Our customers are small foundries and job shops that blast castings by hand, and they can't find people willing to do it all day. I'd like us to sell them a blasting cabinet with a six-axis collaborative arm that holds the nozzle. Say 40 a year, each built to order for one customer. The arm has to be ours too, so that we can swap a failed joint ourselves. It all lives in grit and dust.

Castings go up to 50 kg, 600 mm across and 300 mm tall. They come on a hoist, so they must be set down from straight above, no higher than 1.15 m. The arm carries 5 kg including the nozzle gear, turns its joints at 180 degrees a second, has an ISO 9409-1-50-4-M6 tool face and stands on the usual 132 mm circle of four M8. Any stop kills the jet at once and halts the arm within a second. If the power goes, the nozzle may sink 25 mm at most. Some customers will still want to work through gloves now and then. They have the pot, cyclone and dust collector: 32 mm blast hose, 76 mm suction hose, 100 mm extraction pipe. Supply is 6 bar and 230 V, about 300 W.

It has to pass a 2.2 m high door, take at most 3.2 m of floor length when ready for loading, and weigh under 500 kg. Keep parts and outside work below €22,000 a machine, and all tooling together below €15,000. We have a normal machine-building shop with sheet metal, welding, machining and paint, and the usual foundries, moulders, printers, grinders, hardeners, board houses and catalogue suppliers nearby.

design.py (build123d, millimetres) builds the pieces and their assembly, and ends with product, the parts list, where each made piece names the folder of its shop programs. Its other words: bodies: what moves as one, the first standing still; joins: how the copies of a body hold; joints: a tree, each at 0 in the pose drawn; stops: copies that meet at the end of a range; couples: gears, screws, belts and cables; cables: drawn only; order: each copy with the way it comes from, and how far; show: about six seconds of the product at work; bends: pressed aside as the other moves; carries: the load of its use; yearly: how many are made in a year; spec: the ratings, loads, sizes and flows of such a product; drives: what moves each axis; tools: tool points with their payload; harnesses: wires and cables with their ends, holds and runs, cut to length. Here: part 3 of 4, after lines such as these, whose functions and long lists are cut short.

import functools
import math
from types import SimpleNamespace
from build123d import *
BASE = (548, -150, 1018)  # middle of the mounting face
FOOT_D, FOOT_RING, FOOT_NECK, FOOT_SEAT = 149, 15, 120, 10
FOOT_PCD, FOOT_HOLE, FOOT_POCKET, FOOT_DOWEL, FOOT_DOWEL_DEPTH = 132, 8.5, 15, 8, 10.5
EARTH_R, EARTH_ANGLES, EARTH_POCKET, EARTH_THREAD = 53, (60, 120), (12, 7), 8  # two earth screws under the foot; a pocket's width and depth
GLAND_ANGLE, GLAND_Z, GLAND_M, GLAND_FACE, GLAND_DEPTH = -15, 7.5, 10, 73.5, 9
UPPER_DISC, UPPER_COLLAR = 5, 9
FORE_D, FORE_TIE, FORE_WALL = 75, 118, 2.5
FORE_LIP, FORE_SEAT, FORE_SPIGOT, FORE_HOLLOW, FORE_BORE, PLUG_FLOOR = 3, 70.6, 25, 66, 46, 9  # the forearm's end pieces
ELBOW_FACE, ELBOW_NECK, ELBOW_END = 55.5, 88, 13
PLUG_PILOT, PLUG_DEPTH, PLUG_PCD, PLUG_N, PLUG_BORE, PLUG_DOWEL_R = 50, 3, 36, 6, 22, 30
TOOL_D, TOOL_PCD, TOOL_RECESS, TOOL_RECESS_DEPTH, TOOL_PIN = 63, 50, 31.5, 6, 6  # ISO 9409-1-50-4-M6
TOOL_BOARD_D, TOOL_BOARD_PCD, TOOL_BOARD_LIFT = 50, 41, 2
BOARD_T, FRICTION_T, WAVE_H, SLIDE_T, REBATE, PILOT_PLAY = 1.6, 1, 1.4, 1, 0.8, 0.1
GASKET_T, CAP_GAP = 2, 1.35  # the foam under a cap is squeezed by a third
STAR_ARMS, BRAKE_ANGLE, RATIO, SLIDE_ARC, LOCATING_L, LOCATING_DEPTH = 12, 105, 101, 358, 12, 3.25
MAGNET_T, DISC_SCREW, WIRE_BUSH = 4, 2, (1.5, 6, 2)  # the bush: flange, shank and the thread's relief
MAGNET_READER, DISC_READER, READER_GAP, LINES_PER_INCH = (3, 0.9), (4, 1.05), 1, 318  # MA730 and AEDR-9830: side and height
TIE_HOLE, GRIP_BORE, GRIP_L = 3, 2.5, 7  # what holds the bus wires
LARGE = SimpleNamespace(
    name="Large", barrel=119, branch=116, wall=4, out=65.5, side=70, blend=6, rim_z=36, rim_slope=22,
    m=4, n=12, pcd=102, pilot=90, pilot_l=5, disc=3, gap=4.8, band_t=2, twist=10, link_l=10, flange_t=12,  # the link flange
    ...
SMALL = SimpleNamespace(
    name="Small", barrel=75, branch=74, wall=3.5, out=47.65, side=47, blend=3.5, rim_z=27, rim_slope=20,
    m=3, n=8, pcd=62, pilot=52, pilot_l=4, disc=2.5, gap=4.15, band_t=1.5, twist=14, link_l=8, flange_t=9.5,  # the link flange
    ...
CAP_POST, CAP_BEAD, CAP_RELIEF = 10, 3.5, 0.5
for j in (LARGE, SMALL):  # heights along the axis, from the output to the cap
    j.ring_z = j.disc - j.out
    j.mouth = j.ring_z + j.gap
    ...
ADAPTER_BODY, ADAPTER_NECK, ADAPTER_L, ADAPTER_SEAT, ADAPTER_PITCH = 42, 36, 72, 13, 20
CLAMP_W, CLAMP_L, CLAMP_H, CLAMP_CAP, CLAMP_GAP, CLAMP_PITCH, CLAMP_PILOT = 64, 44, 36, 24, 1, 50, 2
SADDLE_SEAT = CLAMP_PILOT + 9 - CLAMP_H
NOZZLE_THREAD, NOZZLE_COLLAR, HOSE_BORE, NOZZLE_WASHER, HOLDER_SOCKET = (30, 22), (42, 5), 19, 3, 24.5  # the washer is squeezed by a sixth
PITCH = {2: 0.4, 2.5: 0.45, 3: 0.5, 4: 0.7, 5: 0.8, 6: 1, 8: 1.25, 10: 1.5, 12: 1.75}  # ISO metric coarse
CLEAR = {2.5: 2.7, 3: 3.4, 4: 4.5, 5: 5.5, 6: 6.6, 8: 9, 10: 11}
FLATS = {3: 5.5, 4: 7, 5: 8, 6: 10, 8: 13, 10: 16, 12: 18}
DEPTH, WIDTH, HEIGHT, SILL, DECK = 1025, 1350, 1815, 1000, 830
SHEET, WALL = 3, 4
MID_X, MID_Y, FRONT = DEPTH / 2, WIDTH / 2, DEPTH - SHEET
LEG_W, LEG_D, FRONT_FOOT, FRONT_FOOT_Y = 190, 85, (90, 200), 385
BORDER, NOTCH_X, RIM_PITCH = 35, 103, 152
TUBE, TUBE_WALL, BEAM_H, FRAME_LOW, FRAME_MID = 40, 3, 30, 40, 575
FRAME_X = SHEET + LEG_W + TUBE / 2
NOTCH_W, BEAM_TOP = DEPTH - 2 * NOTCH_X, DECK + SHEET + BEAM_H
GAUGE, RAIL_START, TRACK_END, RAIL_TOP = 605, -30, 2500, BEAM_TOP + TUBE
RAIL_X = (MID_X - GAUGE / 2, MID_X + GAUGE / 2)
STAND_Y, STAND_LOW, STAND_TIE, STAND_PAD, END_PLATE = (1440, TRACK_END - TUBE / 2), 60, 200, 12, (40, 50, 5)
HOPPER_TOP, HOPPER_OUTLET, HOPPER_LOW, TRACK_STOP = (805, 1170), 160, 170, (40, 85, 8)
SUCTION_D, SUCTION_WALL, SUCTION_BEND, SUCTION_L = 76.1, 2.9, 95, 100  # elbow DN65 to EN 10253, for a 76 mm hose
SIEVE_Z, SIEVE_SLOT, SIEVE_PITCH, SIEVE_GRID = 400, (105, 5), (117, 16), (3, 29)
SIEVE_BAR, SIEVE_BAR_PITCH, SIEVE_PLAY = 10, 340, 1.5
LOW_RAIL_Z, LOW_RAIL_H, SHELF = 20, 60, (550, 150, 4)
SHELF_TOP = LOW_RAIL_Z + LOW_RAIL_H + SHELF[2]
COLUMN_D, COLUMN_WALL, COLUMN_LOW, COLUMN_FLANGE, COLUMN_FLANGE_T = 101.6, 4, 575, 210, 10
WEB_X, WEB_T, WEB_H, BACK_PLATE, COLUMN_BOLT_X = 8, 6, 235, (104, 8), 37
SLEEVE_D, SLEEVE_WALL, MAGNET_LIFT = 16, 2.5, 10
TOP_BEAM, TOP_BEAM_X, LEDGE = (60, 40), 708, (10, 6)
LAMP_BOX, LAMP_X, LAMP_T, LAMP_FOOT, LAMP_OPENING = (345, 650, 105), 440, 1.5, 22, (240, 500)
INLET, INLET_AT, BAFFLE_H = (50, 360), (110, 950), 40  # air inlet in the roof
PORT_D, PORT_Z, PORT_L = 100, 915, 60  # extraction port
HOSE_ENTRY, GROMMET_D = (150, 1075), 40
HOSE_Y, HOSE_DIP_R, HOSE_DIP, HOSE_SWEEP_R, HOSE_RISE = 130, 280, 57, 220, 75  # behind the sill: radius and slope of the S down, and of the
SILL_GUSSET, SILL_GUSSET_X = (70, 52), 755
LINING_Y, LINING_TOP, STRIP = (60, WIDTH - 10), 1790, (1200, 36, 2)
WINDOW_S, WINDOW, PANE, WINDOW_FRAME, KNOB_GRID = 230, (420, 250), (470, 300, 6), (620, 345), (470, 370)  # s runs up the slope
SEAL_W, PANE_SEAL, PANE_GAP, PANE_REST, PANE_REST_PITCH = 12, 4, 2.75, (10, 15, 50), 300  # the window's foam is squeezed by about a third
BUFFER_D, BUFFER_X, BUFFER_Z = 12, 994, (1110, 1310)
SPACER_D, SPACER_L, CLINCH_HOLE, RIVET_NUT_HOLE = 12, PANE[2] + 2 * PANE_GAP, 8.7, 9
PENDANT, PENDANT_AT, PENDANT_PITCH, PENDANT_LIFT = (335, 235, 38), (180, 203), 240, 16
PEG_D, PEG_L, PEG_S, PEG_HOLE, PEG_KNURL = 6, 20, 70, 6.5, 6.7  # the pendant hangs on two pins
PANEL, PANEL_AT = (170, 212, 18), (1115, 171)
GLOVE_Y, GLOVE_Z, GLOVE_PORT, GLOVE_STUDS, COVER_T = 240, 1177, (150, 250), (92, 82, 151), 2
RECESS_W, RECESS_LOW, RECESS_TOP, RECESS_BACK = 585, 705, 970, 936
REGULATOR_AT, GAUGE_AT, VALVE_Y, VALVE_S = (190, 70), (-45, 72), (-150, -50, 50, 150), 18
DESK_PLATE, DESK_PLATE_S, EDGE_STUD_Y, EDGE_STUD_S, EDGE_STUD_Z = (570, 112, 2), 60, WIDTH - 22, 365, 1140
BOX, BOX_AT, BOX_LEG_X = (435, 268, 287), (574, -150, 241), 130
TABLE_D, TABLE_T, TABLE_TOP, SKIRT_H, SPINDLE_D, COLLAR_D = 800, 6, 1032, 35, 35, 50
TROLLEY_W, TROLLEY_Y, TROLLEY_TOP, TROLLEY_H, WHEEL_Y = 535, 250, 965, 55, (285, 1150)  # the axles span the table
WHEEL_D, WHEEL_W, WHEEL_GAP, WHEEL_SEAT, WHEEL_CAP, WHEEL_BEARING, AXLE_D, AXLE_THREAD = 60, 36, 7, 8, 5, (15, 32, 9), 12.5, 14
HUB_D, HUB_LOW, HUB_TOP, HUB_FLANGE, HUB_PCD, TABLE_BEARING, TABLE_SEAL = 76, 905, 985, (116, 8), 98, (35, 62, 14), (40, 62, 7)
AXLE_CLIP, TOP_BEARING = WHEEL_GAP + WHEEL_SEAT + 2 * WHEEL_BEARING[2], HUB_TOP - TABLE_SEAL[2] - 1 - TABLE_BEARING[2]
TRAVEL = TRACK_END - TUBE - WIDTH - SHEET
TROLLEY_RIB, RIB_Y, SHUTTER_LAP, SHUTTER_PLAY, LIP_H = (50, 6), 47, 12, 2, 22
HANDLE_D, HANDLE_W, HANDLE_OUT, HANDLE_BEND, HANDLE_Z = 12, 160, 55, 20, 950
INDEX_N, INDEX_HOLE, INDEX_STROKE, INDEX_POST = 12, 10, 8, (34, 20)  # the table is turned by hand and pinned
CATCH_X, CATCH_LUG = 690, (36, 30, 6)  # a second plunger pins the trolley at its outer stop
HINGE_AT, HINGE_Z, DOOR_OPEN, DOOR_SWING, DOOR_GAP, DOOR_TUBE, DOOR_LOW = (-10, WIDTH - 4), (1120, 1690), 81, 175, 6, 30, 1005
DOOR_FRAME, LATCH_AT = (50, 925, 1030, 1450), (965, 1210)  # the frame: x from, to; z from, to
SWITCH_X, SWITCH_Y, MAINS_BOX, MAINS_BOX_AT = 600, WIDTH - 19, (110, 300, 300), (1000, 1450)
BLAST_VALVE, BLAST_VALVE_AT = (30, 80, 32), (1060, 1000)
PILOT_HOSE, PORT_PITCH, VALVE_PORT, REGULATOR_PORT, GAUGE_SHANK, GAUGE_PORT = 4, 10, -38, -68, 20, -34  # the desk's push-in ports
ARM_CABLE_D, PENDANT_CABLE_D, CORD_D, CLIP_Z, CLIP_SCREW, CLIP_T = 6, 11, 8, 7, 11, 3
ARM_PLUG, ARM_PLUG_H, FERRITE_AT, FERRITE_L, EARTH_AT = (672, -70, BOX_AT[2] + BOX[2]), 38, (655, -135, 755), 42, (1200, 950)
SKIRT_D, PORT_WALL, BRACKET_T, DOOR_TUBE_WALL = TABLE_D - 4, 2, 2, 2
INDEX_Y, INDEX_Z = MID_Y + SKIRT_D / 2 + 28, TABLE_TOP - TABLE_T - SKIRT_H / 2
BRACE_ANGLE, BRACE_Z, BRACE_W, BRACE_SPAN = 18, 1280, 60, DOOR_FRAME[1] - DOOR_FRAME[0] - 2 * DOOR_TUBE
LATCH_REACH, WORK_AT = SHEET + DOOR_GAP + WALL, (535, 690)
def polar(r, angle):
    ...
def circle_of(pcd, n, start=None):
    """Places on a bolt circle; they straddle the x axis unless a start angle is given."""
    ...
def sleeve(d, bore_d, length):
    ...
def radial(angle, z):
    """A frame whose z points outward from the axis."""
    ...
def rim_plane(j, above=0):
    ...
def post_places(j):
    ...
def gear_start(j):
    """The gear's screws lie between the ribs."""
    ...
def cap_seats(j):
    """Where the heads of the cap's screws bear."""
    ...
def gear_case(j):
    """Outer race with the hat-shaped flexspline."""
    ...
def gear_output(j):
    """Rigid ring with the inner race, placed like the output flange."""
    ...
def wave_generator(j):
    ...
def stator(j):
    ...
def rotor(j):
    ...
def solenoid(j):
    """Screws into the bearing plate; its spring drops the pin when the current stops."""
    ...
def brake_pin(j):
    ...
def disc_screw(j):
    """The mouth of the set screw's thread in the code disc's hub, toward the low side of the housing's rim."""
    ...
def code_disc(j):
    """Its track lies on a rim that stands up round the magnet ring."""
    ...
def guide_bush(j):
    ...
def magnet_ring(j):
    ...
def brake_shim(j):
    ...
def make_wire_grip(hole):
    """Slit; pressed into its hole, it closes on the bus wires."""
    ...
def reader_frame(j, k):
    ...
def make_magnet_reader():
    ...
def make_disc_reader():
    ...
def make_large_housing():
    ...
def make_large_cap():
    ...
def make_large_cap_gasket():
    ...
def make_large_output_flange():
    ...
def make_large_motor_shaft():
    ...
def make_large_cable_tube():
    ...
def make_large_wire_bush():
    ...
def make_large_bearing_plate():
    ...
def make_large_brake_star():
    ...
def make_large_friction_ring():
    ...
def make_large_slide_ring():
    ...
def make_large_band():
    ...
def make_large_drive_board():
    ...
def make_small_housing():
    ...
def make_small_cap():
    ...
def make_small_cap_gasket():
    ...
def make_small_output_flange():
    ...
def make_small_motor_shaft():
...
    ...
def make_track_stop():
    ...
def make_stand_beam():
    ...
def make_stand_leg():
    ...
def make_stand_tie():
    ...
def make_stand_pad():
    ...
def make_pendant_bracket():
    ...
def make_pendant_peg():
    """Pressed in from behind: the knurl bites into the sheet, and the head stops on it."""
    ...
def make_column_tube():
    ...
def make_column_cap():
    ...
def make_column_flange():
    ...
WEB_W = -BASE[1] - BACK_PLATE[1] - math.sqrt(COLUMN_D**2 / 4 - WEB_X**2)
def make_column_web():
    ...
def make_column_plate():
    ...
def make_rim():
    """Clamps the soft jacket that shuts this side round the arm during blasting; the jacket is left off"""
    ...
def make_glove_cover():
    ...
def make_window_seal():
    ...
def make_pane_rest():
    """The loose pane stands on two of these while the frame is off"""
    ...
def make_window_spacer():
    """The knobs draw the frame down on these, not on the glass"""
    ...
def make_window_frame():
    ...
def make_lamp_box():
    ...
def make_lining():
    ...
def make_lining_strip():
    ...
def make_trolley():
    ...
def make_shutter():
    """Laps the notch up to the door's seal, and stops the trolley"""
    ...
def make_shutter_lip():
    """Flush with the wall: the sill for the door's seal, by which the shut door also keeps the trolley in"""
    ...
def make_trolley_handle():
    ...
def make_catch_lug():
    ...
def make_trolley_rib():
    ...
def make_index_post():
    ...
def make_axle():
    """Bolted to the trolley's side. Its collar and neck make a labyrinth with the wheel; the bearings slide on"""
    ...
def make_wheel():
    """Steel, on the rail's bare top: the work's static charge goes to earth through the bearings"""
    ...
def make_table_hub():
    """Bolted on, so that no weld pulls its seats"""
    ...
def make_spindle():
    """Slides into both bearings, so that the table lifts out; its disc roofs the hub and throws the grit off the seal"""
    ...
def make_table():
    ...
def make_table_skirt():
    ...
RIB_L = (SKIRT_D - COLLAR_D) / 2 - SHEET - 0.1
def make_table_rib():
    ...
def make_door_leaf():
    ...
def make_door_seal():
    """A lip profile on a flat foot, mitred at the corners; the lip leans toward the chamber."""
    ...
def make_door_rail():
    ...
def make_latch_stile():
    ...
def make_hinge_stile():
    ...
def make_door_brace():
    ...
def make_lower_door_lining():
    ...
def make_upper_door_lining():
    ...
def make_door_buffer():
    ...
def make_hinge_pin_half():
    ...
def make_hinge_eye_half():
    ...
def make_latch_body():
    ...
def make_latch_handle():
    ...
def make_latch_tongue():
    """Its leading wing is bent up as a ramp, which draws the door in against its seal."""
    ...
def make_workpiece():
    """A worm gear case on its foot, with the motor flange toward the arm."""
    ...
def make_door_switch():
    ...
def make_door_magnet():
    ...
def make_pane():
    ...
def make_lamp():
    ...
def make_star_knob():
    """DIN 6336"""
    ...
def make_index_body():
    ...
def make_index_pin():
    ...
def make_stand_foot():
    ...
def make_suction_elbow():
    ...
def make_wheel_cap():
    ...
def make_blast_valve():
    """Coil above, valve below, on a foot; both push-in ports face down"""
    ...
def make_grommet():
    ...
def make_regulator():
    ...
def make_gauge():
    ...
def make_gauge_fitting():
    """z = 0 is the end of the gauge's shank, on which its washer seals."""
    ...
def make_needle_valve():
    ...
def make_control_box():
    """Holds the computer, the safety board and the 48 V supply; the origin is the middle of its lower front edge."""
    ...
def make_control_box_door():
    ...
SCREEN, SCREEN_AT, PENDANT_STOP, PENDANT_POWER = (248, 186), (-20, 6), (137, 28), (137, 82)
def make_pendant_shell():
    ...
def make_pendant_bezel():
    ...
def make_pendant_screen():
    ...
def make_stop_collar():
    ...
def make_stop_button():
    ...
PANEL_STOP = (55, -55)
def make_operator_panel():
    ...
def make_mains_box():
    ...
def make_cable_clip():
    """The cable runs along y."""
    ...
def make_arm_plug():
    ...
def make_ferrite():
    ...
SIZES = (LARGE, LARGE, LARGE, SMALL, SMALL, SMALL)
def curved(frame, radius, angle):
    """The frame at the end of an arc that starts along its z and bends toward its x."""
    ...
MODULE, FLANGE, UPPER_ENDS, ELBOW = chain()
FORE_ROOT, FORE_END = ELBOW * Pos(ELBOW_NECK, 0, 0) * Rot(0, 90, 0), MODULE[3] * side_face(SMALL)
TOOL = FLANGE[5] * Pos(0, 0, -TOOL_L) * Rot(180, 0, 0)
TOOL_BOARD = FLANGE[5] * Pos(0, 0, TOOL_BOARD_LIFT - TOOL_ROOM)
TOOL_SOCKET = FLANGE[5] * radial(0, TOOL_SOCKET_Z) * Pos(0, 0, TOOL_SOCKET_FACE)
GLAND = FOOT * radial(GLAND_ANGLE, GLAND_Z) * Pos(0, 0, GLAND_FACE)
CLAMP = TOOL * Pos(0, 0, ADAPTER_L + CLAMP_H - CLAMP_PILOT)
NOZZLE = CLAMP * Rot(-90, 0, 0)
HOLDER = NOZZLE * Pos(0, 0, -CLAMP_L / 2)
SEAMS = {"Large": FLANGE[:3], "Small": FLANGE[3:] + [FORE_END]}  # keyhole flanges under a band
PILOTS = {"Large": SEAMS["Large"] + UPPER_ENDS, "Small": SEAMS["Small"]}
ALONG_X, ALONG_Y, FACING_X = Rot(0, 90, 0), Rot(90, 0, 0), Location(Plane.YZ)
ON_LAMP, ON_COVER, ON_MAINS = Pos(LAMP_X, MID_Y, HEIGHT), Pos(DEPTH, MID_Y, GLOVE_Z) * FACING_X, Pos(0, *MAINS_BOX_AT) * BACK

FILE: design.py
ON_BLANK, ON_STRIP = Pos(MID_X, TUBE, BEAM_TOP) * ALONG_Y, Pos(2 * SHEET, *STRIP_AT) * FACING_X
DESK, PENDANT_FACE = Pos(0, MID_Y, 0) * ON_DESK, ON_PENDANT * Pos(0, 0, PENDANT_LIFT + PENDANT[2] - 3)
COLUMN_BOLTS = [Pos(BASE[0] + side * COLUMN_BOLT_X, 0, z) for side in (-1, 1) for z in (FRAME_MID, DECK - TUBE / 2)]
TABLE, INDEX, EARTH = Pos(MID_X, MID_Y, 0), Pos(MID_X, INDEX_Y, INDEX_Z), Pos(0, *EARTH_AT) * BACK
AXLES = [Pos(MID_X + side * TROLLEY_W / 2, y, RAIL_TOP + WHEEL_D / 2) * Rot(0, 90 * side, 0) for side in (-1, 1) for y in WHEEL_Y]
STAND = [(x, y) for x in RAIL_X for y in STAND_Y]
CATCH, OUTLET = Pos(CATCH_X, STAND_Y[1], RAIL_TOP + INDEX_Z - TROLLEY_TOP) * FACING_X, TABLE * Pos(0, 0, HOPPER_LOW - SHEET)
HOSE_DOWN = curved(Pos(0, HOSE_Y, HOSE_ENTRY[1]) * ALONG_X, HOSE_DIP_R, HOSE_DIP)
HOSE_LOW = curved(HOSE_DOWN, -HOSE_DIP_R, -HOSE_DIP)
HOSE_GUIDES = [HOSE_DOWN, curved(HOSE_LOW, -HOSE_SWEEP_R, -HOSE_RISE)]
ON_VALVE, ON_PLATE = Pos(0, *BLAST_VALVE_AT) * BACK, DESK * Pos(0, 0, DESK_PLATE[2])
ARM_EARTHS = [FOOT * Rot(0, 0, angle) * Pos(EARTH_R, 0, EARTH_POCKET[1]) * Rot(180, 0, 0) for angle in EARTH_ANGLES] + [FLANGE[5] * FLANGE_BOND, CLAMP * SADDLE_BOND]
EDGE_STUDS = [ON_SLOPE * Pos(EDGE_STUD_Y, EDGE_STUD_S), Pos(DEPTH, EDGE_STUD_Y, EDGE_STUD_Z) * FACING_X]
SWING = Pos(*HINGE_AT) * Rot(0, 0, DOOR_OPEN)
DOOR = SWING * Pos(-HINGE_AT[0], WIDTH + DOOR_GAP - HINGE_AT[1], 0) * ALONG_Y  # the leaf's inner face
LATCH, ON_MAGNET, ON_SWITCH = DOOR * Pos(*LATCH_AT, -SHEET), DOOR * Pos(SWITCH_X, HEIGHT + MAGNET_LIFT), ROOF * Pos(SWITCH_X, SWITCH_Y)


def inside(j, *places):
    """The same places in each module of one size."""
    return [frame * place for frame, size in zip(MODULE, SIZES) if size is j for place in places or [Pos()]]


def on(frames, *places):
    return [frame * place for frame in frames for place in places]


def level(points, z, turn=Rot()):
    return [Pos(x, y, z) * turn for x, y in points]


def up(z):
    return Pos(0, 0, z)


def copies(piece, places):
    return [place * piece for place in places]


FLIP = Rot(180, 0, 0)
CLINCH_NUTS = on([ON_BLANK], *level(BLANK_BOLTS, -WALL, FLIP)) + level(BOX_BOLTS, SHELF_TOP - SHELF[2], FLIP) + [ON_STRIP * Pos(y, 0, -2 * SHEET) * FLIP for y in STRIP_BOLTS]

if __name__ == "__main__":
    L, S = LARGE, SMALL
    assembly = Compound(children=[
        *copies(make_leg(), [Pos(x, y, 0) * Rot(0, 0, turn) for y, turn in ((0, 0), (WIDTH, 180)) for x in (SHEET + LEG_W / 2, FRONT - LEG_W / 2)]),  # Leg
        TABLE * up(DECK) * make_deck(),  # Deck-1
        *copies(make_hopper_end(), [hopper_place(angle, HOPPER_TOP[1]) for angle in (0, 180)]),  # Hopper end
        *copies(make_hopper_side(), [hopper_place(angle, HOPPER_TOP[0]) for angle in (90, 270)]),  # Hopper side
        TABLE * up(HOPPER_LOW - SHEET) * make_hopper_floor(),  # Hopper floor-1
        OUTLET * make_suction_elbow(),  # Suction elbow-1
        OUTLET * Pos(-SUCTION_BEND, 0, -SUCTION_BEND) * BACK * make_suction_spigot(),  # Suction spigot-1
        *copies(make_sieve_bar(), [TABLE * Pos(0, side * SIEVE_BAR_PITCH / 2, SIEVE_Z - SIEVE_BAR / 2) * ALONG_X for side in (-1, 1)]),  # Sieve bar
        TABLE * up(SIEVE_Z) * make_sieve(),  # Sieve-1
        Pos(0, WALL, 0) * ALONG_Y * make_arm_wall(),  # Arm wall-1
        Pos(0, WIDTH, 0) * ALONG_Y * make_door_wall(),  # Door wall-1
        FACING_X * make_back_wall(),  # Back wall-1
        Pos() * make_hood(),  # Hood-1
        Pos(FRONT, MID_Y, 0) * FACING_X * make_front_panel(),  # Front panel-1
        *copies(make_front_foot(), [Pos(FRONT - FRONT_FOOT[0] / 2, MID_Y + side * FRONT_FOOT_Y + WALL / 2, FRONT_FOOT[1] / 2) * ALONG_Y for side in (-1, 1)]),  # Front foot
        Pos(FRONT + LEDGE[0] / 2, WIDTH, SILL) * ALONG_Y * make_ledge(),  # Ledge-1
        Pos(0, MID_Y, 0) * make_recess_desk(),  # Recess desk-1
        *copies(make_recess_cheek(), [Pos(0, y, 0) * ALONG_Y for y in (MID_Y - RECESS_W / 2, MID_Y + RECESS_W / 2 + SHEET)]),  # Recess cheek
        Pos(TOP_BEAM_X, MID_Y, HEIGHT + TOP_BEAM[1] / 2) * ALONG_Y * make_top_beam(),  # Top beam-1
        *copies(make_beam_cap(), [Pos(TOP_BEAM_X, y, HEIGHT + TOP_BEAM[1] / 2) * ALONG_Y for y in (SHEET, WIDTH)]),  # Beam cap
        ROOF * Pos(*INLET_AT) * make_inlet_baffle(),  # Inlet baffle-1
        Pos(0, MID_Y, PORT_Z) * BACK * make_extraction_port(),  # Extraction port-1
        *copies(make_sill_beam(), [Pos(MID_X, y, BEAM_TOP - BEAM_H / 2) * ALONG_X for y in (TUBE / 2, WIDTH - TUBE / 2)]),  # Sill beam
        *copies(make_sill_cheek(), [Pos(x, TUBE / 2, (SILL + BEAM_TOP) / 2) * FACING_X for x in (NOTCH_X, DEPTH - NOTCH_X - SHEET)]),  # Sill cheek
        ON_BLANK * up(-WALL) * make_backing_frame(),  # Backing frame-1
        Pos(MID_X, WALL + TUBE / 2, SILL) * make_sill_lid(),  # Sill lid-1
        Pos(SILL_GUSSET_X, WALL, SILL + SHEET) * FACING_X * make_sill_gusset(),  # Sill gusset-1
        *copies(make_hose_guide(), HOSE_GUIDES),  # Hose guide
        ON_BLANK * make_blanking_plate(),  # Blanking plate-1
        *copies(make_flange_bolt(6, 12), on([ON_BLANK], *level(BLANK_BOLTS, SHEET))),  # Blanking bolt
        *copies(make_clinch_nut(), CLINCH_NUTS),  # Clinch nut
        *copies(make_stud(4, 12), on(CLIPS, Pos(CLIP_SCREW, 0, -SHEET)) + on([ON_VALVE], *level(VALVE_STUDS, -SHEET))),  # Small stud
        *copies(make_lock_nut(4), on(CLIPS, Pos(CLIP_SCREW, 0, CLIP_T)) + on([ON_VALVE], *level(VALVE_STUDS, CLIP_T))),  # Small nut
        *copies(make_frame_post(), [Pos(x, TUBE / 2, (DECK + FRAME_LOW) / 2) for x in (FRAME_X, DEPTH - FRAME_X)]),  # Frame post
        *copies(make_frame_rail(), [Pos(MID_X, TUBE / 2, z) * ALONG_X for z in (FRAME_MID, DECK - TUBE / 2)]),  # Frame rail
        *copies(make_rail_sleeve(), on(COLUMN_BOLTS, Rot(-90, 0, 0))),  # Rail sleeve
        Pos(MID_X, 1.5 * TUBE, LOW_RAIL_Z + LOW_RAIL_H / 2) * ALONG_X * make_low_rail(),  # Low rail-1
        Pos(MID_X, TUBE + 1 + SHELF[1] / 2, SHELF_TOP - SHELF[2]) * make_shelf(),  # Shelf-1
        *copies(make_flange_bolt(6, 16), level(SHELF_BOLTS, SHELF_TOP)),  # Shelf bolt
        *copies(make_rivet_nut(), level(SHELF_BOLTS, SHELF_TOP - SHELF[2])),  # Rivet nut
        *copies(make_rail(), [Pos(x, (RAIL_START + TRACK_END - TUBE) / 2, RAIL_TOP - TUBE / 2) * ALONG_Y for x in RAIL_X]),  # Rail
        *copies(make_rail_end(), [Pos(x, RAIL_START, BEAM_TOP) * ALONG_Y for x in RAIL_X]),  # Rail end
        *copies(make_track_stop(), [Pos(x, TRACK_END - TUBE + TRACK_STOP[2], RAIL_TOP + TRACK_STOP[1] / 2) * ALONG_Y for x in RAIL_X]),  # Track stop
        Pos(MID_X, STAND_Y[1], RAIL_TOP - TUBE / 2) * ALONG_X * make_stand_beam(),  # Stand beam-1
        *copies(make_stand_leg(), level(STAND, (BEAM_TOP + STAND_LOW) / 2)),  # Stand leg

        *copies(make_stand_tie(), [Pos(x, sum(STAND_Y) / 2, STAND_TIE) * ALONG_Y for x in RAIL_X]),  # Stand tie
        *copies(make_stand_pad(), level(STAND, STAND_LOW - STAND_PAD)),  # Stand pad
        *copies(make_stand_foot(), level(STAND, 0)),  # Stand foot
        *copies(make_nut(12, FLATS[12], 10.8), level(STAND, STAND_LOW - STAND_PAD, FLIP)),  # Stand lock nut
        ON_PENDANT * make_pendant_bracket(),  # Pendant bracket-1
        *copies(make_pendant_peg(), on([ON_PENDANT], *level(PENDANT_PEGS, PENDANT_LIFT - BRACKET_T))),  # Pendant peg
        ALONG_Y * make_rim(),  # Rim-1
        *copies(make_flange_bolt(8, 16), on([ALONG_Y], *level(rim_bolts(), SHEET))),  # Rim bolt
        *copies(make_flange_nut(8), on([ALONG_Y], *level(rim_bolts(), -WALL, FLIP))),  # Rim nut
        ON_COVER * make_glove_cover(),  # Glove cover-1
        *copies(make_stud(6, 25), on([ON_COVER], *level(GLOVE_STUD_PLACES, -SHEET)) + on([ON_WINDOW], *level(grid(*KNOB_GRID), -SHEET))),  # Long stud
        *copies(make_stud(6, 25), on(EDGE_STUDS, up(-SHEET))),  # Edge stud
        *copies(make_nut(6, FLATS[6], 5.2), on([ON_COVER], *level(GLOVE_STUD_PLACES, COVER_T)) + EDGE_STUDS),  # Cover nut
        *copies(make_window_seal(), on([ON_WINDOW], up(0), up(SPACER_L - PANE_SEAL))),  # Window seal
        ON_WINDOW * up(PANE_GAP) * make_pane(),  # Pane-1
        *copies(make_pane_rest(), [ON_WINDOW * Pos((side * PANE_REST_PITCH - PANE_REST[2]) / 2, -(PANE[1] + PANE_REST[1]) / 2, PANE_REST[0] / 2) * ALONG_X for side in (-1, 1)]),  # Pane rest
        *copies(make_window_spacer(), on([ON_WINDOW], *level(grid(*KNOB_GRID), 0))),  # Window spacer
        ON_WINDOW * up(SPACER_L) * make_window_frame(),  # Window frame-1
        *copies(make_star_knob(), on([ON_WINDOW], *level(grid(*KNOB_GRID), SPACER_L + WALL))),  # Star knob
        ON_LAMP * make_lamp(),  # Lamp-1
        ON_LAMP * make_lamp_box(),  # Lamp box-1
        *copies(make_stud(6, 12), on([ON_LAMP], *level(LAMP_BOX_SCREWS, -SHEET))),  # Lamp box stud
        *copies(make_stud(6, 16), on([ON_LAMP], *level(LAMP_SCREWS, -SHEET)) + on([ON_MAINS], *level(MAINS_BOLTS, -SHEET))),  # Mounting stud
        *copies(make_flange_nut(6), on([ON_LAMP], *level(LAMP_SCREWS, 6), *level(LAMP_BOX_SCREWS, LAMP_T)) + on([ON_MAINS], *level(MAINS_BOLTS, 5))),  # Mounting nut
        Pos(SHEET, 0, 0) * FACING_X * make_lining(),  # Lining-1
        ON_STRIP * make_lining_strip(),  # Lining strip-1
        *copies(make_flange_bolt(6, 12), [ON_STRIP * Pos(y, 0, STRIP[2]) for y in STRIP_BOLTS]),  # Strip bolt
        *copies(make_grommet(), [Pos(0, *HOSE_ENTRY) * FACING_X, *HOSE_GUIDES]),  # Grommet
        DESK * make_desk_plate(),  # Desk plate-1
        *copies(make_button_screw(5, 16), on([ON_PLATE], *level(DESK_SCREWS, 0))),  # Desk screw
        *copies(make_lock_nut(5), on([DESK], *level(DESK_SCREWS, -SHEET, FLIP))),  # Desk nut
        DESK * Pos(*REGULATOR_AT) * make_regulator(),  # Regulator-1
        ON_PLATE * Pos(*REGULATOR_AT) * make_nut(52, 60, 9),  # Regulator nut-1
        ON_PLATE * Pos(*GAUGE_AT) * make_gauge(),  # Gauge-1
        DESK * Pos(*GAUGE_AT, -SHEET - 5) * make_nut(13.16, 17, 5),  # Gauge nut-1
        ON_PLATE * Pos(*GAUGE_AT, -GAUGE_SHANK) * make_gauge_fitting(),  # Gauge fitting-1
        *copies(make_needle_valve(), [DESK * Pos(y, VALVE_S) for y in VALVE_Y]),  # Needle valve
        *copies(make_nut(12, 17, 4), [ON_PLATE * Pos(y, VALVE_S) for y in VALVE_Y]),  # Valve nut
        Pos(*BOX_AT) * make_control_box(),  # Control box-1
        Pos(*BOX_AT) * make_control_box_door(),  # Control box door-1
        *copies(make_flange_bolt(6, 12), level(BOX_BOLTS, SHELF_TOP + 4)),  # Box bolt
        ON_PENDANT * up(PENDANT_LIFT) * make_pendant_shell(),  # Pendant shell-1
        PENDANT_FACE * make_pendant_bezel(),  # Pendant bezel-1
        PENDANT_FACE * Pos(*SCREEN_AT) * make_pendant_screen(),  # Pendant screen-1
        PENDANT_FACE * Pos(*PENDANT_STOP, 3) * make_stop_collar(),  # Pendant stop collar-1
        PENDANT_FACE * Pos(*PENDANT_STOP, 15) * make_stop_button(),  # Pendant stop-1
        ON_PANEL * make_operator_panel(),  # Operator panel-1
        ON_PANEL * Pos(*PANEL_STOP, PANEL[2]) * make_stop_collar(),  # Panel stop collar-1
        ON_PANEL * Pos(*PANEL_STOP, PANEL[2] + 12) * make_stop_button(),  # Panel stop-1
        *copies(make_stud(5, 16), on([ON_PANEL], *level(PANEL_SCREWS, -SHEET))),  # Panel stud
        *copies(make_lock_nut(5), on([ON_PANEL], *level(PANEL_SCREWS, 5))),  # Panel nut
        ON_MAINS * make_mains_box(),  # Mains box-1
        ON_VALVE * make_blast_valve(),  # Blast valve-1
        *copies(make_cable_clip(), CLIPS),  # Cable clip
        EARTH * up(-SHEET) * make_stud(5, 12),  # Earth stud-1
        EARTH * sleeve(10, 5.3, 0.6),  # Earth lock washer-1
        EARTH * up(1.4) * make_lock_nut(5),  # Earth nut-1
        Pos(ARM_PLUG) * make_arm_plug(),  # Arm plug-1
        Pos(FERRITE_AT) * make_ferrite(),  # Ferrite-1
        TABLE * up(TROLLEY_TOP) * make_trolley(),  # Trolley-1
        Pos(MID_X, WIDTH + SHEET, BEAM_TOP) * ALONG_Y * make_shutter(),  # Shutter-1
        Pos(MID_X, WIDTH, SILL) * ALONG_Y * make_shutter_lip(),  # Shutter lip-1
        Pos(MID_X, WIDTH + SHEET, HANDLE_Z) * make_trolley_handle(),  # Trolley handle-1
        CATCH * Pos(-TRAVEL - TUBE / 2, 0, -28 - CATCH_LUG[2]) * make_catch_lug(),  # Catch lug-1
        *copies(make_trolley_rib(), [TABLE * Rot(0, 0, turn) * Pos(0, -RIB_Y, TROLLEY_TOP - WALL) * ALONG_Y for turn in (0, 180)]),  # Trolley rib
        *copies(make_index_post(), [INDEX * ALONG_Y, CATCH * up(-INDEX_POST[1])]),  # Index post
        *copies(make_index_body(), [INDEX * Rot(-90, 0, 0), CATCH]),  # Index body
        *copies(make_index_pin(), [INDEX * Rot(-90, 0, 0), CATCH * up(INDEX_STROKE)]),  # Index pin
        *copies(make_axle(), AXLES),  # Axle
        *copies(make_flange_bolt(8, 12), on(AXLES, up(-WALL) * FLIP)),  # Axle bolt
        *copies(make_wheel(), on(AXLES, up(WHEEL_GAP))),  # Wheel
        *copies(make_bearing_outer(*WHEEL_BEARING), on(AXLES, *[up(AXLE_CLIP - n * WHEEL_BEARING[2]) for n in (2, 1)])),  # Wheel bearing outer
        *copies(make_bearing_inner(*WHEEL_BEARING), on(AXLES, *[up(AXLE_CLIP - n * WHEEL_BEARING[2]) for n in (2, 1)])),  # Wheel bearing inner
        *copies(make_wheel_cap(), on(AXLES, up(WHEEL_GAP + WHEEL_W - WHEEL_CAP))),  # Wheel cap
        *copies(make_circlip(14.3, 1, 3.6), on(AXLES, up(AXLE_CLIP + 0.1))),  # Wheel circlip
        TABLE * up(HUB_LOW) * make_table_hub(),  # Table hub-1
        *copies(make_flange_bolt(6, 12), on([TABLE], *level(circle_of(HUB_PCD, 4), TROLLEY_TOP - WALL, FLIP))),  # Hub bolt
        TABLE * up(HUB_TOP - TABLE_SEAL[2]) * make_shaft_seal(*TABLE_SEAL),  # Table seal-1
        *copies(make_bearing_outer(*TABLE_BEARING), on([TABLE], up(HUB_LOW), up(TOP_BEARING))),  # Table bearing outer
        *copies(make_bearing_inner(*TABLE_BEARING), on([TABLE], up(HUB_LOW), up(TOP_BEARING))),  # Table bearing inner
        TABLE * up(HUB_LOW) * make_spindle(),  # Spindle-1
        TABLE * up(HUB_LOW - 1.8) * make_circlip(33, 1.5, 5.6),  # Spindle circlip-1
        TABLE * up(TABLE_TOP - TABLE_T) * make_table(),  # Table-1
        TABLE * up(TABLE_TOP - TABLE_T - SKIRT_H) * Rot(0, 0, INDEX_ANGLES[0]) * make_table_skirt(),  # Table skirt-1
        *copies(make_table_rib(), [TABLE * Rot(0, 0, 90 * k + 45) * Pos((COLLAR_D + RIB_L) / 2, WALL / 2, TABLE_TOP - TABLE_T - SKIRT_H / 2) * ALONG_Y for k in range(4)]),  # Table rib
        Pos(*WORK_AT, TABLE_TOP) * make_workpiece(),  # Workpiece-1
        DOOR * up(-SHEET) * make_door_leaf(),  # Door leaf-1
        DOOR * make_door_seal(),  # Door seal-1
        DOOR * make_lower_door_lining(),  # Lower door lining-1
        DOOR * make_upper_door_lining(),  # Upper door lining-1
        *copies(make_door_buffer(), [DOOR * Pos(BUFFER_X, z) for z in BUFFER_Z]),  # Door buffer
        DOOR * Pos(sum(DOOR_FRAME[:2]) / 2, DOOR_FRAME[2] + DOOR_TUBE / 2, DOOR_TUBE / 2) * ALONG_X * make_door_rail(),  # Door rail-1
        DOOR * Pos(DOOR_FRAME[1] - DOOR_TUBE / 2, sum(DOOR_FRAME[2:]) / 2, DOOR_TUBE / 2) * ALONG_Y * make_latch_stile(),  # Latch stile-1
        DOOR * Pos(DOOR_FRAME[0] + DOOR_TUBE / 2, (HEIGHT - DOOR_FRAME[0] + DOOR_FRAME[2]) / 2, DOOR_TUBE / 2) * ALONG_Y * make_hinge_stile(),  # Hinge stile-1
        DOOR * Pos(sum(DOOR_FRAME[:2]) / 2, BRACE_Z, DOOR_TUBE / 2) * Rot(0, 0, BRACE_ANGLE) * Rot(0, 90, 0) * Rot(0, 0, -90) * make_door_brace(),  # Door brace-1
        *copies(make_hinge_pin_half(), [Pos(*HINGE_AT, z) for z in HINGE_Z]),  # Hinge pin half
        *copies(make_hinge_eye_half(), [SWING * up(z) for z in HINGE_Z]),  # Hinge eye half
        LATCH * make_latch_body(),  # Latch body-1
        LATCH * make_latch_handle(),  # Latch handle-1
        LATCH * make_latch_tongue(),  # Latch tongue-1
        LATCH * up(SHEET) * make_nut(22, 27, 5),  # Latch nut-1
        LATCH * up(LATCH_REACH + 4) * make_flange_bolt(6, 12),  # Latch bolt-1
        ON_SWITCH * make_door_switch(),  # Door switch-1
        *copies(make_stud(5, 25), on([ON_SWITCH], *level(SWITCH_SCREWS, -SHEET))),  # Switch stud
        *copies(make_lock_nut(5), on([ON_SWITCH], *level(SWITCH_SCREWS, 13)) + on([ON_MAGNET], *level(SWITCH_SCREWS, -SHEET, FLIP))),  # Switch nut
        ON_MAGNET * make_door_magnet(),  # Door magnet-1
        *copies(make_button_screw(5, 20), on([ON_MAGNET], *level(SWITCH_SCREWS, 9))),  # Magnet screw
        Pos(*BASE[:2], COLUMN_LOW) * make_column_tube(),  # Column tube-1
        Pos(*BASE[:2], COLUMN_LOW) * make_column_cap(),  # Column cap-1
        FOOT * make_column_flange(),  # Column flange-1
        *copies(make_column_web(), [Pos(BASE[0] + x, -BACK_PLATE[1] - WEB_W / 2, COLUMN_LOW + WEB_H / 2) * FACING_X for x in (-WEB_X - WEB_T, WEB_X)]),  # Column web
        Pos(BASE[0], 0, (FRAME_MID + DECK - TUBE / 2) / 2) * ALONG_Y * make_column_plate(),  # Column plate-1
        *copies(make_hex_bolt(10, 65), on(COLUMN_BOLTS, ALONG_Y * up(BACK_PLATE[1]))),  # Column bolt
        *copies(make_lock_nut(10), on(COLUMN_BOLTS, Rot(-90, 0, 0) * up(TUBE))),  # Column nut
        FOOT * make_foot(),  # Foot-1
        *copies(make_cap_screw(8, 20), on([FOOT], *level(circle_of(FOOT_PCD, 4), FOOT_SEAT))),  # Foot bolt
        FOOT * Pos(0, FOOT_PCD / 2, -9) * make_dowel(FOOT_DOWEL, 16),  # Foot dowel-1
        FOOT * Pos(0, -FOOT_PCD / 2) * make_diamond_pin(),  # Diamond pin-1
        GLAND * make_foot_gland(),  # Foot gland-1
        *copies(sleeve(8, 4.3, 0.5), ARM_EARTHS),  # Arm earth washer
        *copies(make_cap_screw(4, 8), on(ARM_EARTHS, up(1.3))),  # Arm earth screw
        *copies(make_large_housing(), inside(L)),  # Large housing
        *copies(make_large_cap(), inside(L)),  # Large cap
        *copies(make_large_cap_gasket(), inside(L, Location(rim_plane(L, CAP_GAP - GASKET_T)))),  # Large cap gasket
        *copies(make_large_output_flange(), FLANGE[:3]),  # Large output flange
        *copies(make_large_motor_shaft(), inside(L)),  # Large motor shaft
        *copies(make_large_cable_tube(), inside(L)),  # Large cable tube
        *copies(make_large_wire_bush(), inside(L, up(L.magnet_z + MAGNET_T))),  # Large wire bush
        *copies(make_large_bearing_plate(), inside(L)),  # Large bearing plate
        *copies(make_large_brake_star(), inside(L, up(L.star_z))),  # Large brake star
        *copies(make_large_friction_ring(), inside(L, up(L.brake_z), up(L.star_z + L.star_t))),  # Large friction ring
        *copies(make_large_drive_board(), inside(L, up(L.board_z))),  # Large drive board
        *copies(make_large_slide_ring(), on(SEAMS[L.name], up(L.disc - REBATE))),  # Large slide ring
        *copies(make_large_band(), on(SEAMS[L.name], up(L.disc - REBATE))),  # Large band
        *copies(gear_case(L), inside(L)),  # Large gear case
        *copies(gear_output(L), FLANGE[:3]),  # Large gear output
        *copies(wave_generator(L), inside(L)),  # Large wave generator
        *copies(stator(L), inside(L, up(L.stack_z))),  # Large stator
        *copies(rotor(L), inside(L, up(L.stack_z))),  # Large rotor
        *copies(make_bearing_outer(*L.bearing), inside(L, up(L.front_z), up(L.rear_z))),  # Large bearing outer
        *copies(make_bearing_inner(*L.bearing), inside(L, up(L.front_z), up(L.rear_z))),  # Large bearing inner
        *copies(make_shaft_seal(L.bearing[0], *L.seal), inside(L, up(L.seat))),  # Large shaft seal
        *copies(make_shaft_seal(L.tube[0], L.cam_bore, L.inner_seal), inside(L, up(L.cam_z))),  # Large inner seal
        *copies(guide_bush(L), inside(L, up(L.code_top - L.guide[1]))),  # Large guide bush
        *copies(make_wave_washer(*L.preload_spring), inside(L, up(L.rear_z + L.bearing[2]))),  # Large preload washer
        *copies(make_wave_washer(*L.brake_spring, L.wave_h), inside(L, *map(up, L.springs))),  # Large brake spring
        *copies(brake_shim(L), inside(L, up(L.shim_z))),  # Large brake shim
        *copies(make_circlip(*L.clip), inside(L, up(L.clip_z))),  # Large circlip
        *copies(solenoid(L), inside(L, Pos(*polar(L.pin_r, BRAKE_ANGLE), L.plate_top))),  # Large solenoid
        *copies(brake_pin(L), inside(L, Pos(*polar(L.pin_r, BRAKE_ANGLE), L.plate_top))),  # Large brake pin
        *copies(code_disc(L), inside(L)),  # Large code disc
        *copies(magnet_ring(L), inside(L, up(L.magnet_z))),  # Large magnet ring
        *copies(make_standoff(L.m, L.lift, L.stud), inside(L, *level(post_places(L), L.plate_top))),  # Large board standoff
        *copies(make_standoff(L.m, CAP_POST, 2 * L.m + 1), inside(L, *level(post_places(L), L.board_z + BOARD_T))),  # Large cap standoff
        *copies(make_cap_screw(L.m, L.gear_screw), inside(L, *level(circle_of(L.gear_pcd, L.n, gear_start(L)), L.ring_z + L.ring_l, FLIP))),  # Large gear screw
        *copies(make_cap_screw(L.m, L.ring_screw), on(FLANGE[:3], *level(circle_of(L.ring_pcd, L.n), -L.pilot_l, FLIP))),  # Large ring screw
        *copies(make_hex_bolt(L.m, L.link_l), on(SEAMS[L.name], *level(circle_of(L.pcd, L.n), L.disc))),  # Large link screw
        *copies(make_button_screw(L.m, 12), inside(L, *[Pos(seat) for seat in cap_seats(L)[1:3]])),  # Large cap screw
        *copies(make_o_ring(L.groove_d, L.cord), on(PILOTS[L.name], up(-L.groove_z - L.groove_w / 2))),  # Large O-ring
        *copies(make_button_screw(L.m, 20), inside(L, *[Pos(seat) for seat in cap_seats(L)[::3]])),  # Long cap screw
        *copies(make_small_housing(), inside(S)),  # Small housing
        *copies(make_small_cap(), inside(S)),  # Small cap
        *copies(make_small_cap_gasket(), inside(S, Location(rim_plane(S, CAP_GAP - GASKET_T)))),  # Small cap gasket
        *copies(make_small_output_flange(), FLANGE[3:]),  # Small output flange
        *copies(make_small_motor_shaft(), inside(S)),  # Small motor shaft
        *copies(make_small_cable_tube(), inside(S)),  # Small cable tube
        *copies(make_small_wire_bush(), inside(S, up(S.magnet_z + MAGNET_T))),  # Small wire bush
        *copies(make_small_bearing_plate(), inside(S)),  # Small bearing plate
        *copies(make_small_brake_star(), inside(S, up(S.star_z))),  # Small brake star
        *copies(make_small_friction_ring(), inside(S, up(S.brake_z), up(S.star_z + S.star_t))),  # Small friction ring
        *copies(make_small_drive_board(), inside(S, up(S.board_z))),  # Small drive board
        *copies(make_small_slide_ring(), on(SEAMS[S.name], up(S.disc - REBATE))),  # Small slide ring
        *copies(make_small_band(), on(SEAMS[S.name], up(S.disc - REBATE))),  # Small band
        *copies(gear_case(S), inside(S)),  # Small gear case
        *copies(gear_output(S), FLANGE[3:]),  # Small gear output
        *copies(wave_generator(S), inside(S)),  # Small wave generator
        *copies(stator(S), inside(S, up(S.stack_z))),  # Small stator
        *copies(rotor(S), inside(S, up(S.stack_z))),  # Small rotor
        *copies(make_bearing_outer(*S.bearing), inside(S, up(S.front_z), up(S.rear_z))),  # Small bearing outer
        *copies(make_bearing_inner(*S.bearing), inside(S, up(S.front_z), up(S.rear_z))),  # Small bearing inner
        *copies(make_shaft_seal(S.bearing[0], *S.seal), inside(S, up(S.seat))),  # Small shaft seal
        *copies(make_shaft_seal(S.tube[0], S.cam_bore, S.inner_seal), inside(S, up(S.cam_z))),  # Small inner seal
        *copies(guide_bush(S), inside(S, up(S.code_top - S.guide[1]))),  # Small guide bush
        *copies(make_wave_washer(*S.preload_spring), inside(S, up(S.rear_z + S.bearing[2]))),  # Small preload washer
        *copies(make_wave_washer(*S.brake_spring, S.wave_h), inside(S, *map(up, S.springs))),  # Small brake spring
        *copies(brake_shim(S), inside(S, up(S.shim_z))),  # Small brake shim
        *copies(make_circlip(*S.clip), inside(S, up(S.clip_z))),  # Small circlip
        *copies(solenoid(S), inside(S, Pos(*polar(S.pin_r, BRAKE_ANGLE), S.plate_top))),  # Small solenoid
        *copies(brake_pin(S), inside(S, Pos(*polar(S.pin_r, BRAKE_ANGLE), S.plate_top))),  # Small brake pin
        *copies(code_disc(S), inside(S)),  # Small code disc
        *copies(magnet_ring(S), inside(S, up(S.magnet_z))),  # Small magnet ring
        *copies(make_standoff(S.m, S.lift, S.stud), inside(S, *level(post_places(S), S.plate_top))),  # Small board standoff
        *copies(make_standoff(S.m, CAP_POST, 2 * S.m + 1), inside(S, *level(post_places(S), S.board_z + BOARD_T))),  # Small cap standoff
        *copies(make_cap_screw(S.m, S.gear_screw), inside(S, *level(circle_of(S.gear_pcd, S.n, gear_start(S)), S.ring_z + S.ring_l, FLIP))),  # Small gear screw
        *copies(make_cap_screw(S.m, S.ring_screw), on(FLANGE[3:], *level(circle_of(S.ring_pcd, S.n), -S.pilot_l, FLIP))),  # Small ring screw
        *copies(make_hex_bolt(S.m, S.link_l), on(SEAMS[S.name], *level(circle_of(S.pcd, S.n), S.disc))),  # Small link screw
        *copies(make_button_screw(S.m, 12), inside(S, *[Pos(seat) for seat in cap_seats(S)])),  # Small cap screw
        *copies(make_o_ring(S.groove_d, S.cord), on(PILOTS[S.name], up(-S.groove_z - S.groove_w / 2))),  # Small O-ring
        *copies(make_magnet_reader(), [frame * reader_frame(j, 0) for frame, j in zip(MODULE, SIZES)]),  # Magnet reader
        *copies(make_disc_reader(), [frame * reader_frame(j, 1) for frame, j in zip(MODULE, SIZES)]),  # Disc reader
        *copies(make_set_screw(DISC_SCREW, DISC_SCREW), [frame * disc_screw(j) for frame, j in zip(MODULE, SIZES)]),  # Disc screw
        *copies(make_set_screw(3, LOCATING_L), [frame * radial(0, -j.pilot_l - 0.5) * up(j.pilot / 2 - LOCATING_DEPTH + LOCATING_L) for j in (L, S) for frame in PILOTS[j.name]]),  # Locating screw
        *copies(make_upper_arm_flange(), UPPER_ENDS),  # Upper arm flange
        UPPER_ENDS[0] * up(UPPER_COLLAR) * make_upper_arm_tube(),  # Upper arm tube-1
        *copies(make_cap_screw(4, 12), on(UPPER_ENDS, *level(circle_of(L.pcd, L.n), UPPER_DISC))),  # Upper arm screw
        ELBOW * make_elbow_bend(),  # Elbow bend-1
        FORE_ROOT * make_forearm_plug(),  # Forearm plug-1
        FORE_ROOT * up(-ELBOW_END) * make_wire_grip(PLUG_BORE),  # Elbow wire grip-1
        FORE_ROOT * up(FORE_LIP) * make_forearm_tube(),  # Forearm tube-1
        FORE_ROOT * up(FORE_TIE) * make_forearm_tie(),  # Forearm tie-1
        FORE_END * make_forearm_flange(),  # Forearm flange-1
        FORE_ROOT * Pos(PLUG_DOWEL_R, 0, -5) * make_dowel(4, 10),  # Forearm dowel-1
        *copies(make_cap_screw(5, 20), on([FORE_ROOT], *level(circle_of(PLUG_PCD, PLUG_N), PLUG_FLOOR))),  # Forearm screw
        FLANGE[5] * up(-S.pilot_l) * make_wire_grip(S.tube[1]),  # Tool wire grip-1
        FLANGE[5] * make_tool_flange(),  # Tool flange-1
        TOOL_BOARD * make_tool_board(),  # Tool board-1
        *copies(sleeve(5, CLEAR[2.5], TOOL_BOARD_LIFT), on([TOOL_BOARD], *level(circle_of(TOOL_BOARD_PCD, 2), -TOOL_BOARD_LIFT))),  # Tool board spacer
        *copies(make_cap_screw(2.5, 8), on([TOOL_BOARD], *level(circle_of(TOOL_BOARD_PCD, 2), BOARD_T))),  # Tool board screw
        TOOL_SOCKET * make_tool_socket(),  # Tool socket-1
        TOOL_SOCKET * make_socket_cap(),  # Socket cap-1
        TOOL * make_tool_adapter(),  # Tool adapter-1
        TOOL * Pos(TOOL_PCD / 2, 0, -5) * make_dowel(TOOL_PIN, 10),  # Tool dowel-1
        *copies(make_cap_screw(6, 20), on([TOOL], *level(circle_of(TOOL_PCD, 4), ADAPTER_SEAT))),  # Adapter screw
        CLAMP * make_nozzle_saddle(),  # Nozzle saddle-1
        *copies(make_cap_screw(6, 20), on([CLAMP], *level(circle_of(ADAPTER_PITCH, 2), SADDLE_SEAT))),  # Saddle screw
        CLAMP * FLIP * make_nozzle_clamp(),  # Nozzle clamp-1
        *copies(make_cap_screw(6, 35), on([CLAMP], *level(circle_of(CLAMP_PITCH, 2, 0), CLAMP_CAP))),  # Clamp screw
        NOZZLE * make_nozzle(),  # Nozzle-1
        HOLDER * up(-HOLDER_SOCKET) * make_nozzle_washer(),  # Nozzle washer-1
        HOLDER * make_nozzle_holder(),  # Nozzle holder-1
        *copies(make_button_screw(4, 8), on([HOLDER], *HOSE_SCREWS)),  # Hose screw
    ])


# ---------------------------------------------------------------- The product: pieces
def at(frame, x=0, y=0, z=0):
    return [round(v, 4) for v in (frame * Pos(x, y, z)).position]


def way(frame, x=0, y=0, z=0):
    return [round(v, 7) for v in (frame * Pos(x, y, z)).position - frame.position]


def every(piece, n, first=1):
    return [f"{piece}-{k}" for k in range(first, first + n)]


def of(k, piece, n=1):
    """The copies of a piece in module k; module 6 is the forearm's own keyhole flange."""
    return every(f"{'Large' if k < 3 else 'Small'} {piece}", n, (k if k < 3 else k - 3) * n + 1)


def made(material, finish, *names, **more):
    return {name: {"folder": name.lower().replace(" ", "_"), "material": material, "finish": finish, **more} for name in names}


def bought(name, material, finish, grams, *threads, **more):
    return {"bought": name, "material": material, "finish": finish, "grams": grams, **({"threads": list(threads)} if threads else {}), **more}


def thread(male, d, z0, z1, pitch=None, x=0, y=0):
    return {"male": male, "d": d, "pitch": pitch or PITCH[d], "from": [x, y, z0], "to": [x, y, z1]}


def side_thread(mouth, d, depth):
    return {**thread(False, d, 0, 0), "from": at(mouth), "to": at(mouth, z=-depth)}


def flange_bolt(m, length):
    return bought(f"serrated hexagon flange bolt DIN 6921 M{m} x {length}", "steel 8.8", "zinc steel", round(m * m * (length + 2.6 * m) / 160), thread(True, m, 0, -length))

def flange_nut(m, grams):
    return bought(f"serrated flange nut M{m}, class 8, zinc plated, DIN 6923", "steel, class 8", "zinc steel", grams, thread(False, m, 0, m))


def stainless(size):
    return {"bought": size, "finish": "bright steel"}


def ball_bearing(number, d, outer, width, grams):
    return bought(f"deep groove ball bearing {number}-2RS, {d} x {outer} x {width}", "bearing steel", "bright steel", grams)


STEEL, ALLOY = "mild steel S235", "aluminium 6061-T6"
BLUE, LIGHT_GREY, JOINT_GREY, CAP_BLUE = "#3566b2 paint", "#b4c3cb paint", "#9a9b9c paint", "#93c3e0 paint"


def module_pieces(j):
    large, (d, outer, width) = j is LARGE, j.bearing
    pick = lambda a, b: a if large else b
    gear = f"strain wave reducer, hat unit {j.size} with lip-sealed crossed roller bearing, 100 to 1, {pick('67 N m, peak 157', '7.8 N m, peak 28')} N m"
    motor = f"frameless torque motor {j.stator_d} x {j.stack}, 48 V, {pick('1.4 N m, peak 3.9', '0.42 N m, peak 1.2')} N m, 3100 rpm"
    brake = f"tubular pull solenoid {j.coil[0]} x {j.coil[1]}, 48 V, {j.brake_watts} W, with sprung hardened pin"
    bearing = ball_bearing(pick(61806, 61803), *j.bearing, pick(13, 4))
    standoff = lambda length, stud: bought(f"male-female hexagon standoff M{j.m} x {length} + {stud}, steel", "steel", "zinc steel", round(length * j.m**2 / 40),
                                           thread(True, j.m, 0, -stud), thread(False, j.m, length, length - min(stud, length - 2)))
    own = {
        **made("aluminium A356", JOINT_GREY, "housing"), **made("PA12", CAP_BLUE, "cap"), **made("foam", "black rubber", "cap gasket"), **made("rubber NBR", "black rubber", "band"),
        **made("aluminium 7075-T6", "aluminium", "output flange"), **made(ALLOY, "aluminium", "bearing plate"),
        **made("stainless steel 304", "bright steel", "cable tube"), **made("brass C360", "brass", "wire bush"),
        **made("alloy steel 42CrMo4", "bright steel", "motor shaft"), **made("steel C45", "blackened steel", "brake star"),
        **made("phosphor bronze", "bronze", "friction ring"), **made("acetal (POM)", "white plastic", "slide ring", flexible=True), **made("FR4", "green", "drive board"),
    }
    units = {
        "gear case": bought(gear, "alloy steel", "grey steel", pick(620, 225)),
        "gear output": bought(gear, "bearing steel", "bright steel", pick(560, 150), *[thread(False, j.m, j.disc, j.disc + 2.5 * j.m, None, *p) for p in circle_of(j.ring_pcd, j.n)]),
        "wave generator": bought(gear, "bearing steel", "bright steel", pick(170, 35)),
        "stator": bought(motor, "laminated silicon steel, potted copper", "copper", pick(335, 130)),
        "rotor": bought(motor, "steel ring with neodymium magnets", "nickel", pick(115, 45)),
        "bearing outer": bearing, "bearing inner": bearing,
        "shaft seal": bought(f"rotary shaft seal {d} x {j.seal[0]} x {j.seal[1]}, nbr", "rubber NBR", "black rubber", pick(3, 1)),
        "inner seal": bought(f"rotary shaft seal {j.tube[0]} x {j.cam_bore} x {j.inner_seal}, nbr", "rubber NBR", "black rubber", pick(1.8, 0.6)),
        "guide bush": bought(f"dry-running plain bush {j.tube[0]} x {j.guide[0]} x {j.guide[1]}, for 5 m/s", "PEEK with PTFE", "black plastic", pick(1.3, 0.4)),
        "preload washer": bought(f"wave spring washer for a {outer} mm bearing, {pick(60, 30)} N at {WAVE_H} high", "spring steel", "bright steel", pick(1.1, 0.4), flexible=True),
        "brake spring": bought(f"wave spring washer for a {j.shim[0]} mm shaft, {j.brake_newtons / j.nest:.0f} N at {j.wave_h:g} high, {pick(42, 38)} N a mm",
                               "spring steel", "bright steel", pick(2, 0.6), flexible=True),
        "brake shim": bought("shim ring {} x {} x {}, steel, DIN 988".format(*j.shim), "steel", "bright steel", pick(4.9, 1.2)),
        "circlip": bought(f"shaft circlip DIN 471 {j.brake_d} x {j.clip[1]}", "spring steel", "blackened steel", pick(4, 1.3), flexible=True),
        "solenoid": bought(brake, "steel, copper", "zinc steel", pick(32, 11), thread(True, j.nose[0], 0, 0.8 - j.plate_t, j.nose[1])),
        "brake pin": bought(brake, "hardened steel", "bright steel", pick(4, 2)),
        "code disc": bought(f"reflective encoder disc with hub, bore {j.code_bore}, {j.lines} lines at {LINES_PER_INCH} an inch, with index", "aluminium", "chrome", pick(13, 5),
                            side_thread(disc_screw(j), DISC_SCREW, DISC_SCREW)),
        "magnet ring": bought(f"ring magnet {j.magnet_d} x {j.tube[0] - 0.5:g} x {MAGNET_T}, magnetised across, neodymium", "neodymium", "nickel", pick(10.3, 6.3)),
        "board standoff": standoff(j.lift, j.stud), "cap standoff": standoff(CAP_POST, 2 * j.m + 1),
        "gear screw": {"bought": f"ISO4762 M{j.m}x{j.gear_screw}"}, "ring screw": {"bought": f"ISO4762 M{j.m}x{j.ring_screw}"},
        "link screw": {"bought": f"ISO4017 M{j.m}x{j.link_l}"}, "cap screw": stainless(f"ISO7380 M{j.m}x12"), "O-ring": {"bought": f"ORING {j.groove_d}x{j.cord}"},
    }
    return {f"{j.name} {name}": {**piece, **({"folder": f"{j.name.lower()}_{piece['folder']}"} if name in own else {})} for name, piece in {**own, **units}.items()}


PENDANT_UNIT, PANEL_UNIT = "teach pendant, 12 inch touch screen, with two-channel emergency stop", "operator panel 24 V with timer, buttons and two-channel emergency stop"
BOX_UNIT, HINGE_UNIT, LATCH_UNIT = "robot control box, 100-240 V in, 48 V 600 W out, with two-channel stop and guard inputs and stop output, braking resistor and fuses", "weld-on hinge 16 x 80", "quarter-turn latch with T-handle"
INDEX_UNIT = "index plunger M16x1.5, pin 8, travel 8, with rest position"
PIECES = {
    **made(STEEL, BLUE, "Leg", "Deck", "Hopper end", "Hopper side", "Hopper floor", "Arm wall", "Door wall", "Back wall", "Hood", "Front panel", "Front foot", "Recess desk",
           "Recess cheek", "Top beam", "Beam cap", "Inlet baffle", "Extraction port", "Backing frame", "Blanking plate", "Frame post", "Frame rail", "Rail sleeve", "Shelf", "Rail", "Rail end",
           "Stand beam", "Stand leg", "Stand tie", "Stand pad", "Pendant bracket", "Rim", "Trolley", "Trolley rib", "Index post", "Shutter", "Shutter lip",
           "Table", "Table skirt", "Table rib", "Table hub", "Spindle", "Suction spigot", "Sieve", "Sieve bar", "Hose guide", "Desk plate", "Trolley handle", "Catch lug"),
    **made(STEEL, LIGHT_GREY, "Ledge", "Sill beam", "Sill cheek", "Low rail", "Glove cover", "Window frame", "Window spacer", "Lamp box", "Column tube", "Column cap", "Column flange", "Column web",
           "Column plate", "Door leaf", "Door rail", "Latch stile", "Hinge stile", "Door brace", "Track stop"),
    **made("galvanised steel DX51D", "zinc steel", "Lining strip"), **made("rubber CR", "#6b6662 rubber", "Lining", "Lower door lining", "Upper door lining"),
    **made("foam", "black rubber", "Window seal"), **made("rubber EPDM", "black rubber", "Pane rest"), **made("steel C45", "zinc steel", "Wheel", "Axle"),
    **made(ALLOY, "aluminium", "Foot", "Upper arm flange", "Upper arm tube", "Forearm plug", "Forearm tube", "Forearm flange", "Tool flange", "Tool adapter"),
    **made(ALLOY, "#17181a paint", "Nozzle saddle", "Nozzle clamp"), **made("aluminium A356", JOINT_GREY, "Elbow bend"), **made("FR4", "green", "Tool board"),
    **module_pieces(LARGE), **module_pieces(SMALL), **made(STEEL, BLUE, "Sill lid"), **made(STEEL, LIGHT_GREY, "Sill gusset"),
    **{name: flange_bolt(6, 12) for name in ("Blanking bolt", "Strip bolt", "Box bolt", "Latch bolt", "Hub bolt")},
    "Shelf bolt": flange_bolt(6, 16), "Rim bolt": flange_bolt(8, 16), "Axle bolt": flange_bolt(8, 12), "Rim nut": flange_nut(8, 8), "Mounting nut": flange_nut(6, 3.8),
    "Long cap screw": stainless("ISO7380 M4x20"), "Upper arm screw": stainless("ISO4762 M4x12"), "Foot bolt": {"bought": "ISO4762 M8x20", "finish": "zinc steel"},
    **{name: {"bought": size} for name, size in {
        "Small stud": "STUD M4x12", "Earth stud": "STUD M5x12", "Panel stud": "STUD M5x16", "Switch stud": "STUD M5x25", "Lamp box stud": "STUD M6x12", "Mounting stud": "STUD M6x16",
        "Long stud": "STUD M6x25", "Clinch nut": "CLINCH M6", "Small nut": "ISO10511 M4", "Panel nut": "ISO10511 M5", "Switch nut": "ISO10511 M5", "Earth nut": "ISO10511 M5",
        "Edge stud": "STUD M6x25", "Desk screw": "ISO7380 M5x16", "Desk nut": "ISO10511 M5", "Arm earth screw": "ISO4762 M4x8",
        "Cover nut": "ISO4032 M6", "Stand lock nut": "ISO4032 M12", "Magnet screw": "ISO7380 M5x20", "Column bolt": "ISO4017 M10x65", "Column nut": "ISO10511 M10",
        "Foot dowel": "ISO2338 8x16", "Locating screw": "ISO4026 M3x12", "Disc screw": "ISO4026 M2x2", "Forearm dowel": "ISO2338 4x10", "Forearm screw": "ISO4762 M5x20",
        "Tool board screw": "ISO4762 M2.5x8", "Tool dowel": "ISO2338 6x10", "Adapter screw": "ISO4762 M6x20", "Saddle screw": "ISO4762 M6x20", "Clamp screw": "ISO4762 M6x35"}.items()},
    **dict.fromkeys(("Table bearing outer", "Table bearing inner"), ball_bearing(6007, *TABLE_BEARING, 78)),
    **dict.fromkeys(("Wheel bearing outer", "Wheel bearing inner"), ball_bearing(6002, *WHEEL_BEARING, 15)),
    "Table seal": bought("rotary shaft seal with dust lip 40 x 62 x 7, nbr", "rubber NBR", "black rubber", 20),
    "Wheel cap": bought("sealing end cap 32 x 5, nbr", "rubber NBR", "black rubber", 5),
    "Door seal": bought("self-adhesive lip seal 12 x 9, 0.03 N a mm at 6 high, mitred to a frame", "rubber EPDM", "black rubber", 90),
    "Door buffer": bought("self-adhesive stop pad 12 x 6, hard", "ABS", "black plastic", 0.6),
    "Pendant peg": bought(f"self-clinching pilot pin {PEG_D} x {PEG_L}, knurled shank", "steel", "zinc steel", 4.5),
    "Blast valve": bought("3/2 solenoid valve 24 V 3 W, 10 bar, shut and venting at rest, push-in ports for 4 mm hose", "aluminium, copper", "black", 170),
    "Arm earth washer": bought("toothed lock washer DIN 6798 A 4.3", "spring steel", "zinc steel", 0.15),
    "Forearm tie": bought("nylon strap tie 300 x 4.8, natural", "PA6", "white plastic", 1.9, flexible=True),
    "Earth lock washer": bought("toothed lock washer DIN 6798 A 5.3", "spring steel", "zinc steel", 0.25),
    "Magnet reader": bought("magnetic angle sensor MPS MA730GQ, 14 bit, SPI, 3.3 V, QFN-16", "epoxy", "black plastic", 0.02),
    "Disc reader": bought("reflective optical encoder Broadcom AEDR-9830, 3 channels, 3.3 V, QFN-24", "epoxy", "black plastic", 0.03),
    **{f"{place} wire grip": bought(f"slit rubber cable bush for a {hole} mm bore, grips {GRIP_BORE} mm", "rubber", "black rubber", grams)
       for place, hole, grams in (("Elbow", PLUG_BORE, 3.8), ("Tool", SMALL.tube[1], 0.7))},
    "Tool board spacer": bought("spacer sleeve 5 x 2.7 x 2, brass", "brass", "nickel", 0.24),
    "Tool socket": bought("M8 panel socket, 8 pins, with leads", "brass", "nickel", 7, thread(True, 8, 0, -5, 0.5), thread(True, 8, 2, 10, 1)),
    "Socket cap": bought("protective cap for an M8 socket", "PA6", "#b9b5b0 plastic", 0.6, thread(False, 8, 3, 10, 1)),
    "Foot gland": bought("cable gland M10 x 1.5, cable 4 to 6 mm, brass", "brass", "nickel", 8, thread(True, GLAND_M, 0, -6)),
    "Nozzle": bought("blast nozzle, boron carbide, 6.4 mm bore, in a collared aluminium jacket with a bare clamping seat", "boron carbide in aluminium", "black", 240,
                     thread(True, NOZZLE_THREAD[0], -CLAMP_L / 2, -CLAMP_L / 2 - NOZZLE_THREAD[1], 3.5)),
    "Nozzle washer": bought("blast nozzle gasket 29 x 19.5 x 3", "rubber NR", "black rubber", 1.2), "Hose screw": stainless("ISO7380 M4x8"),
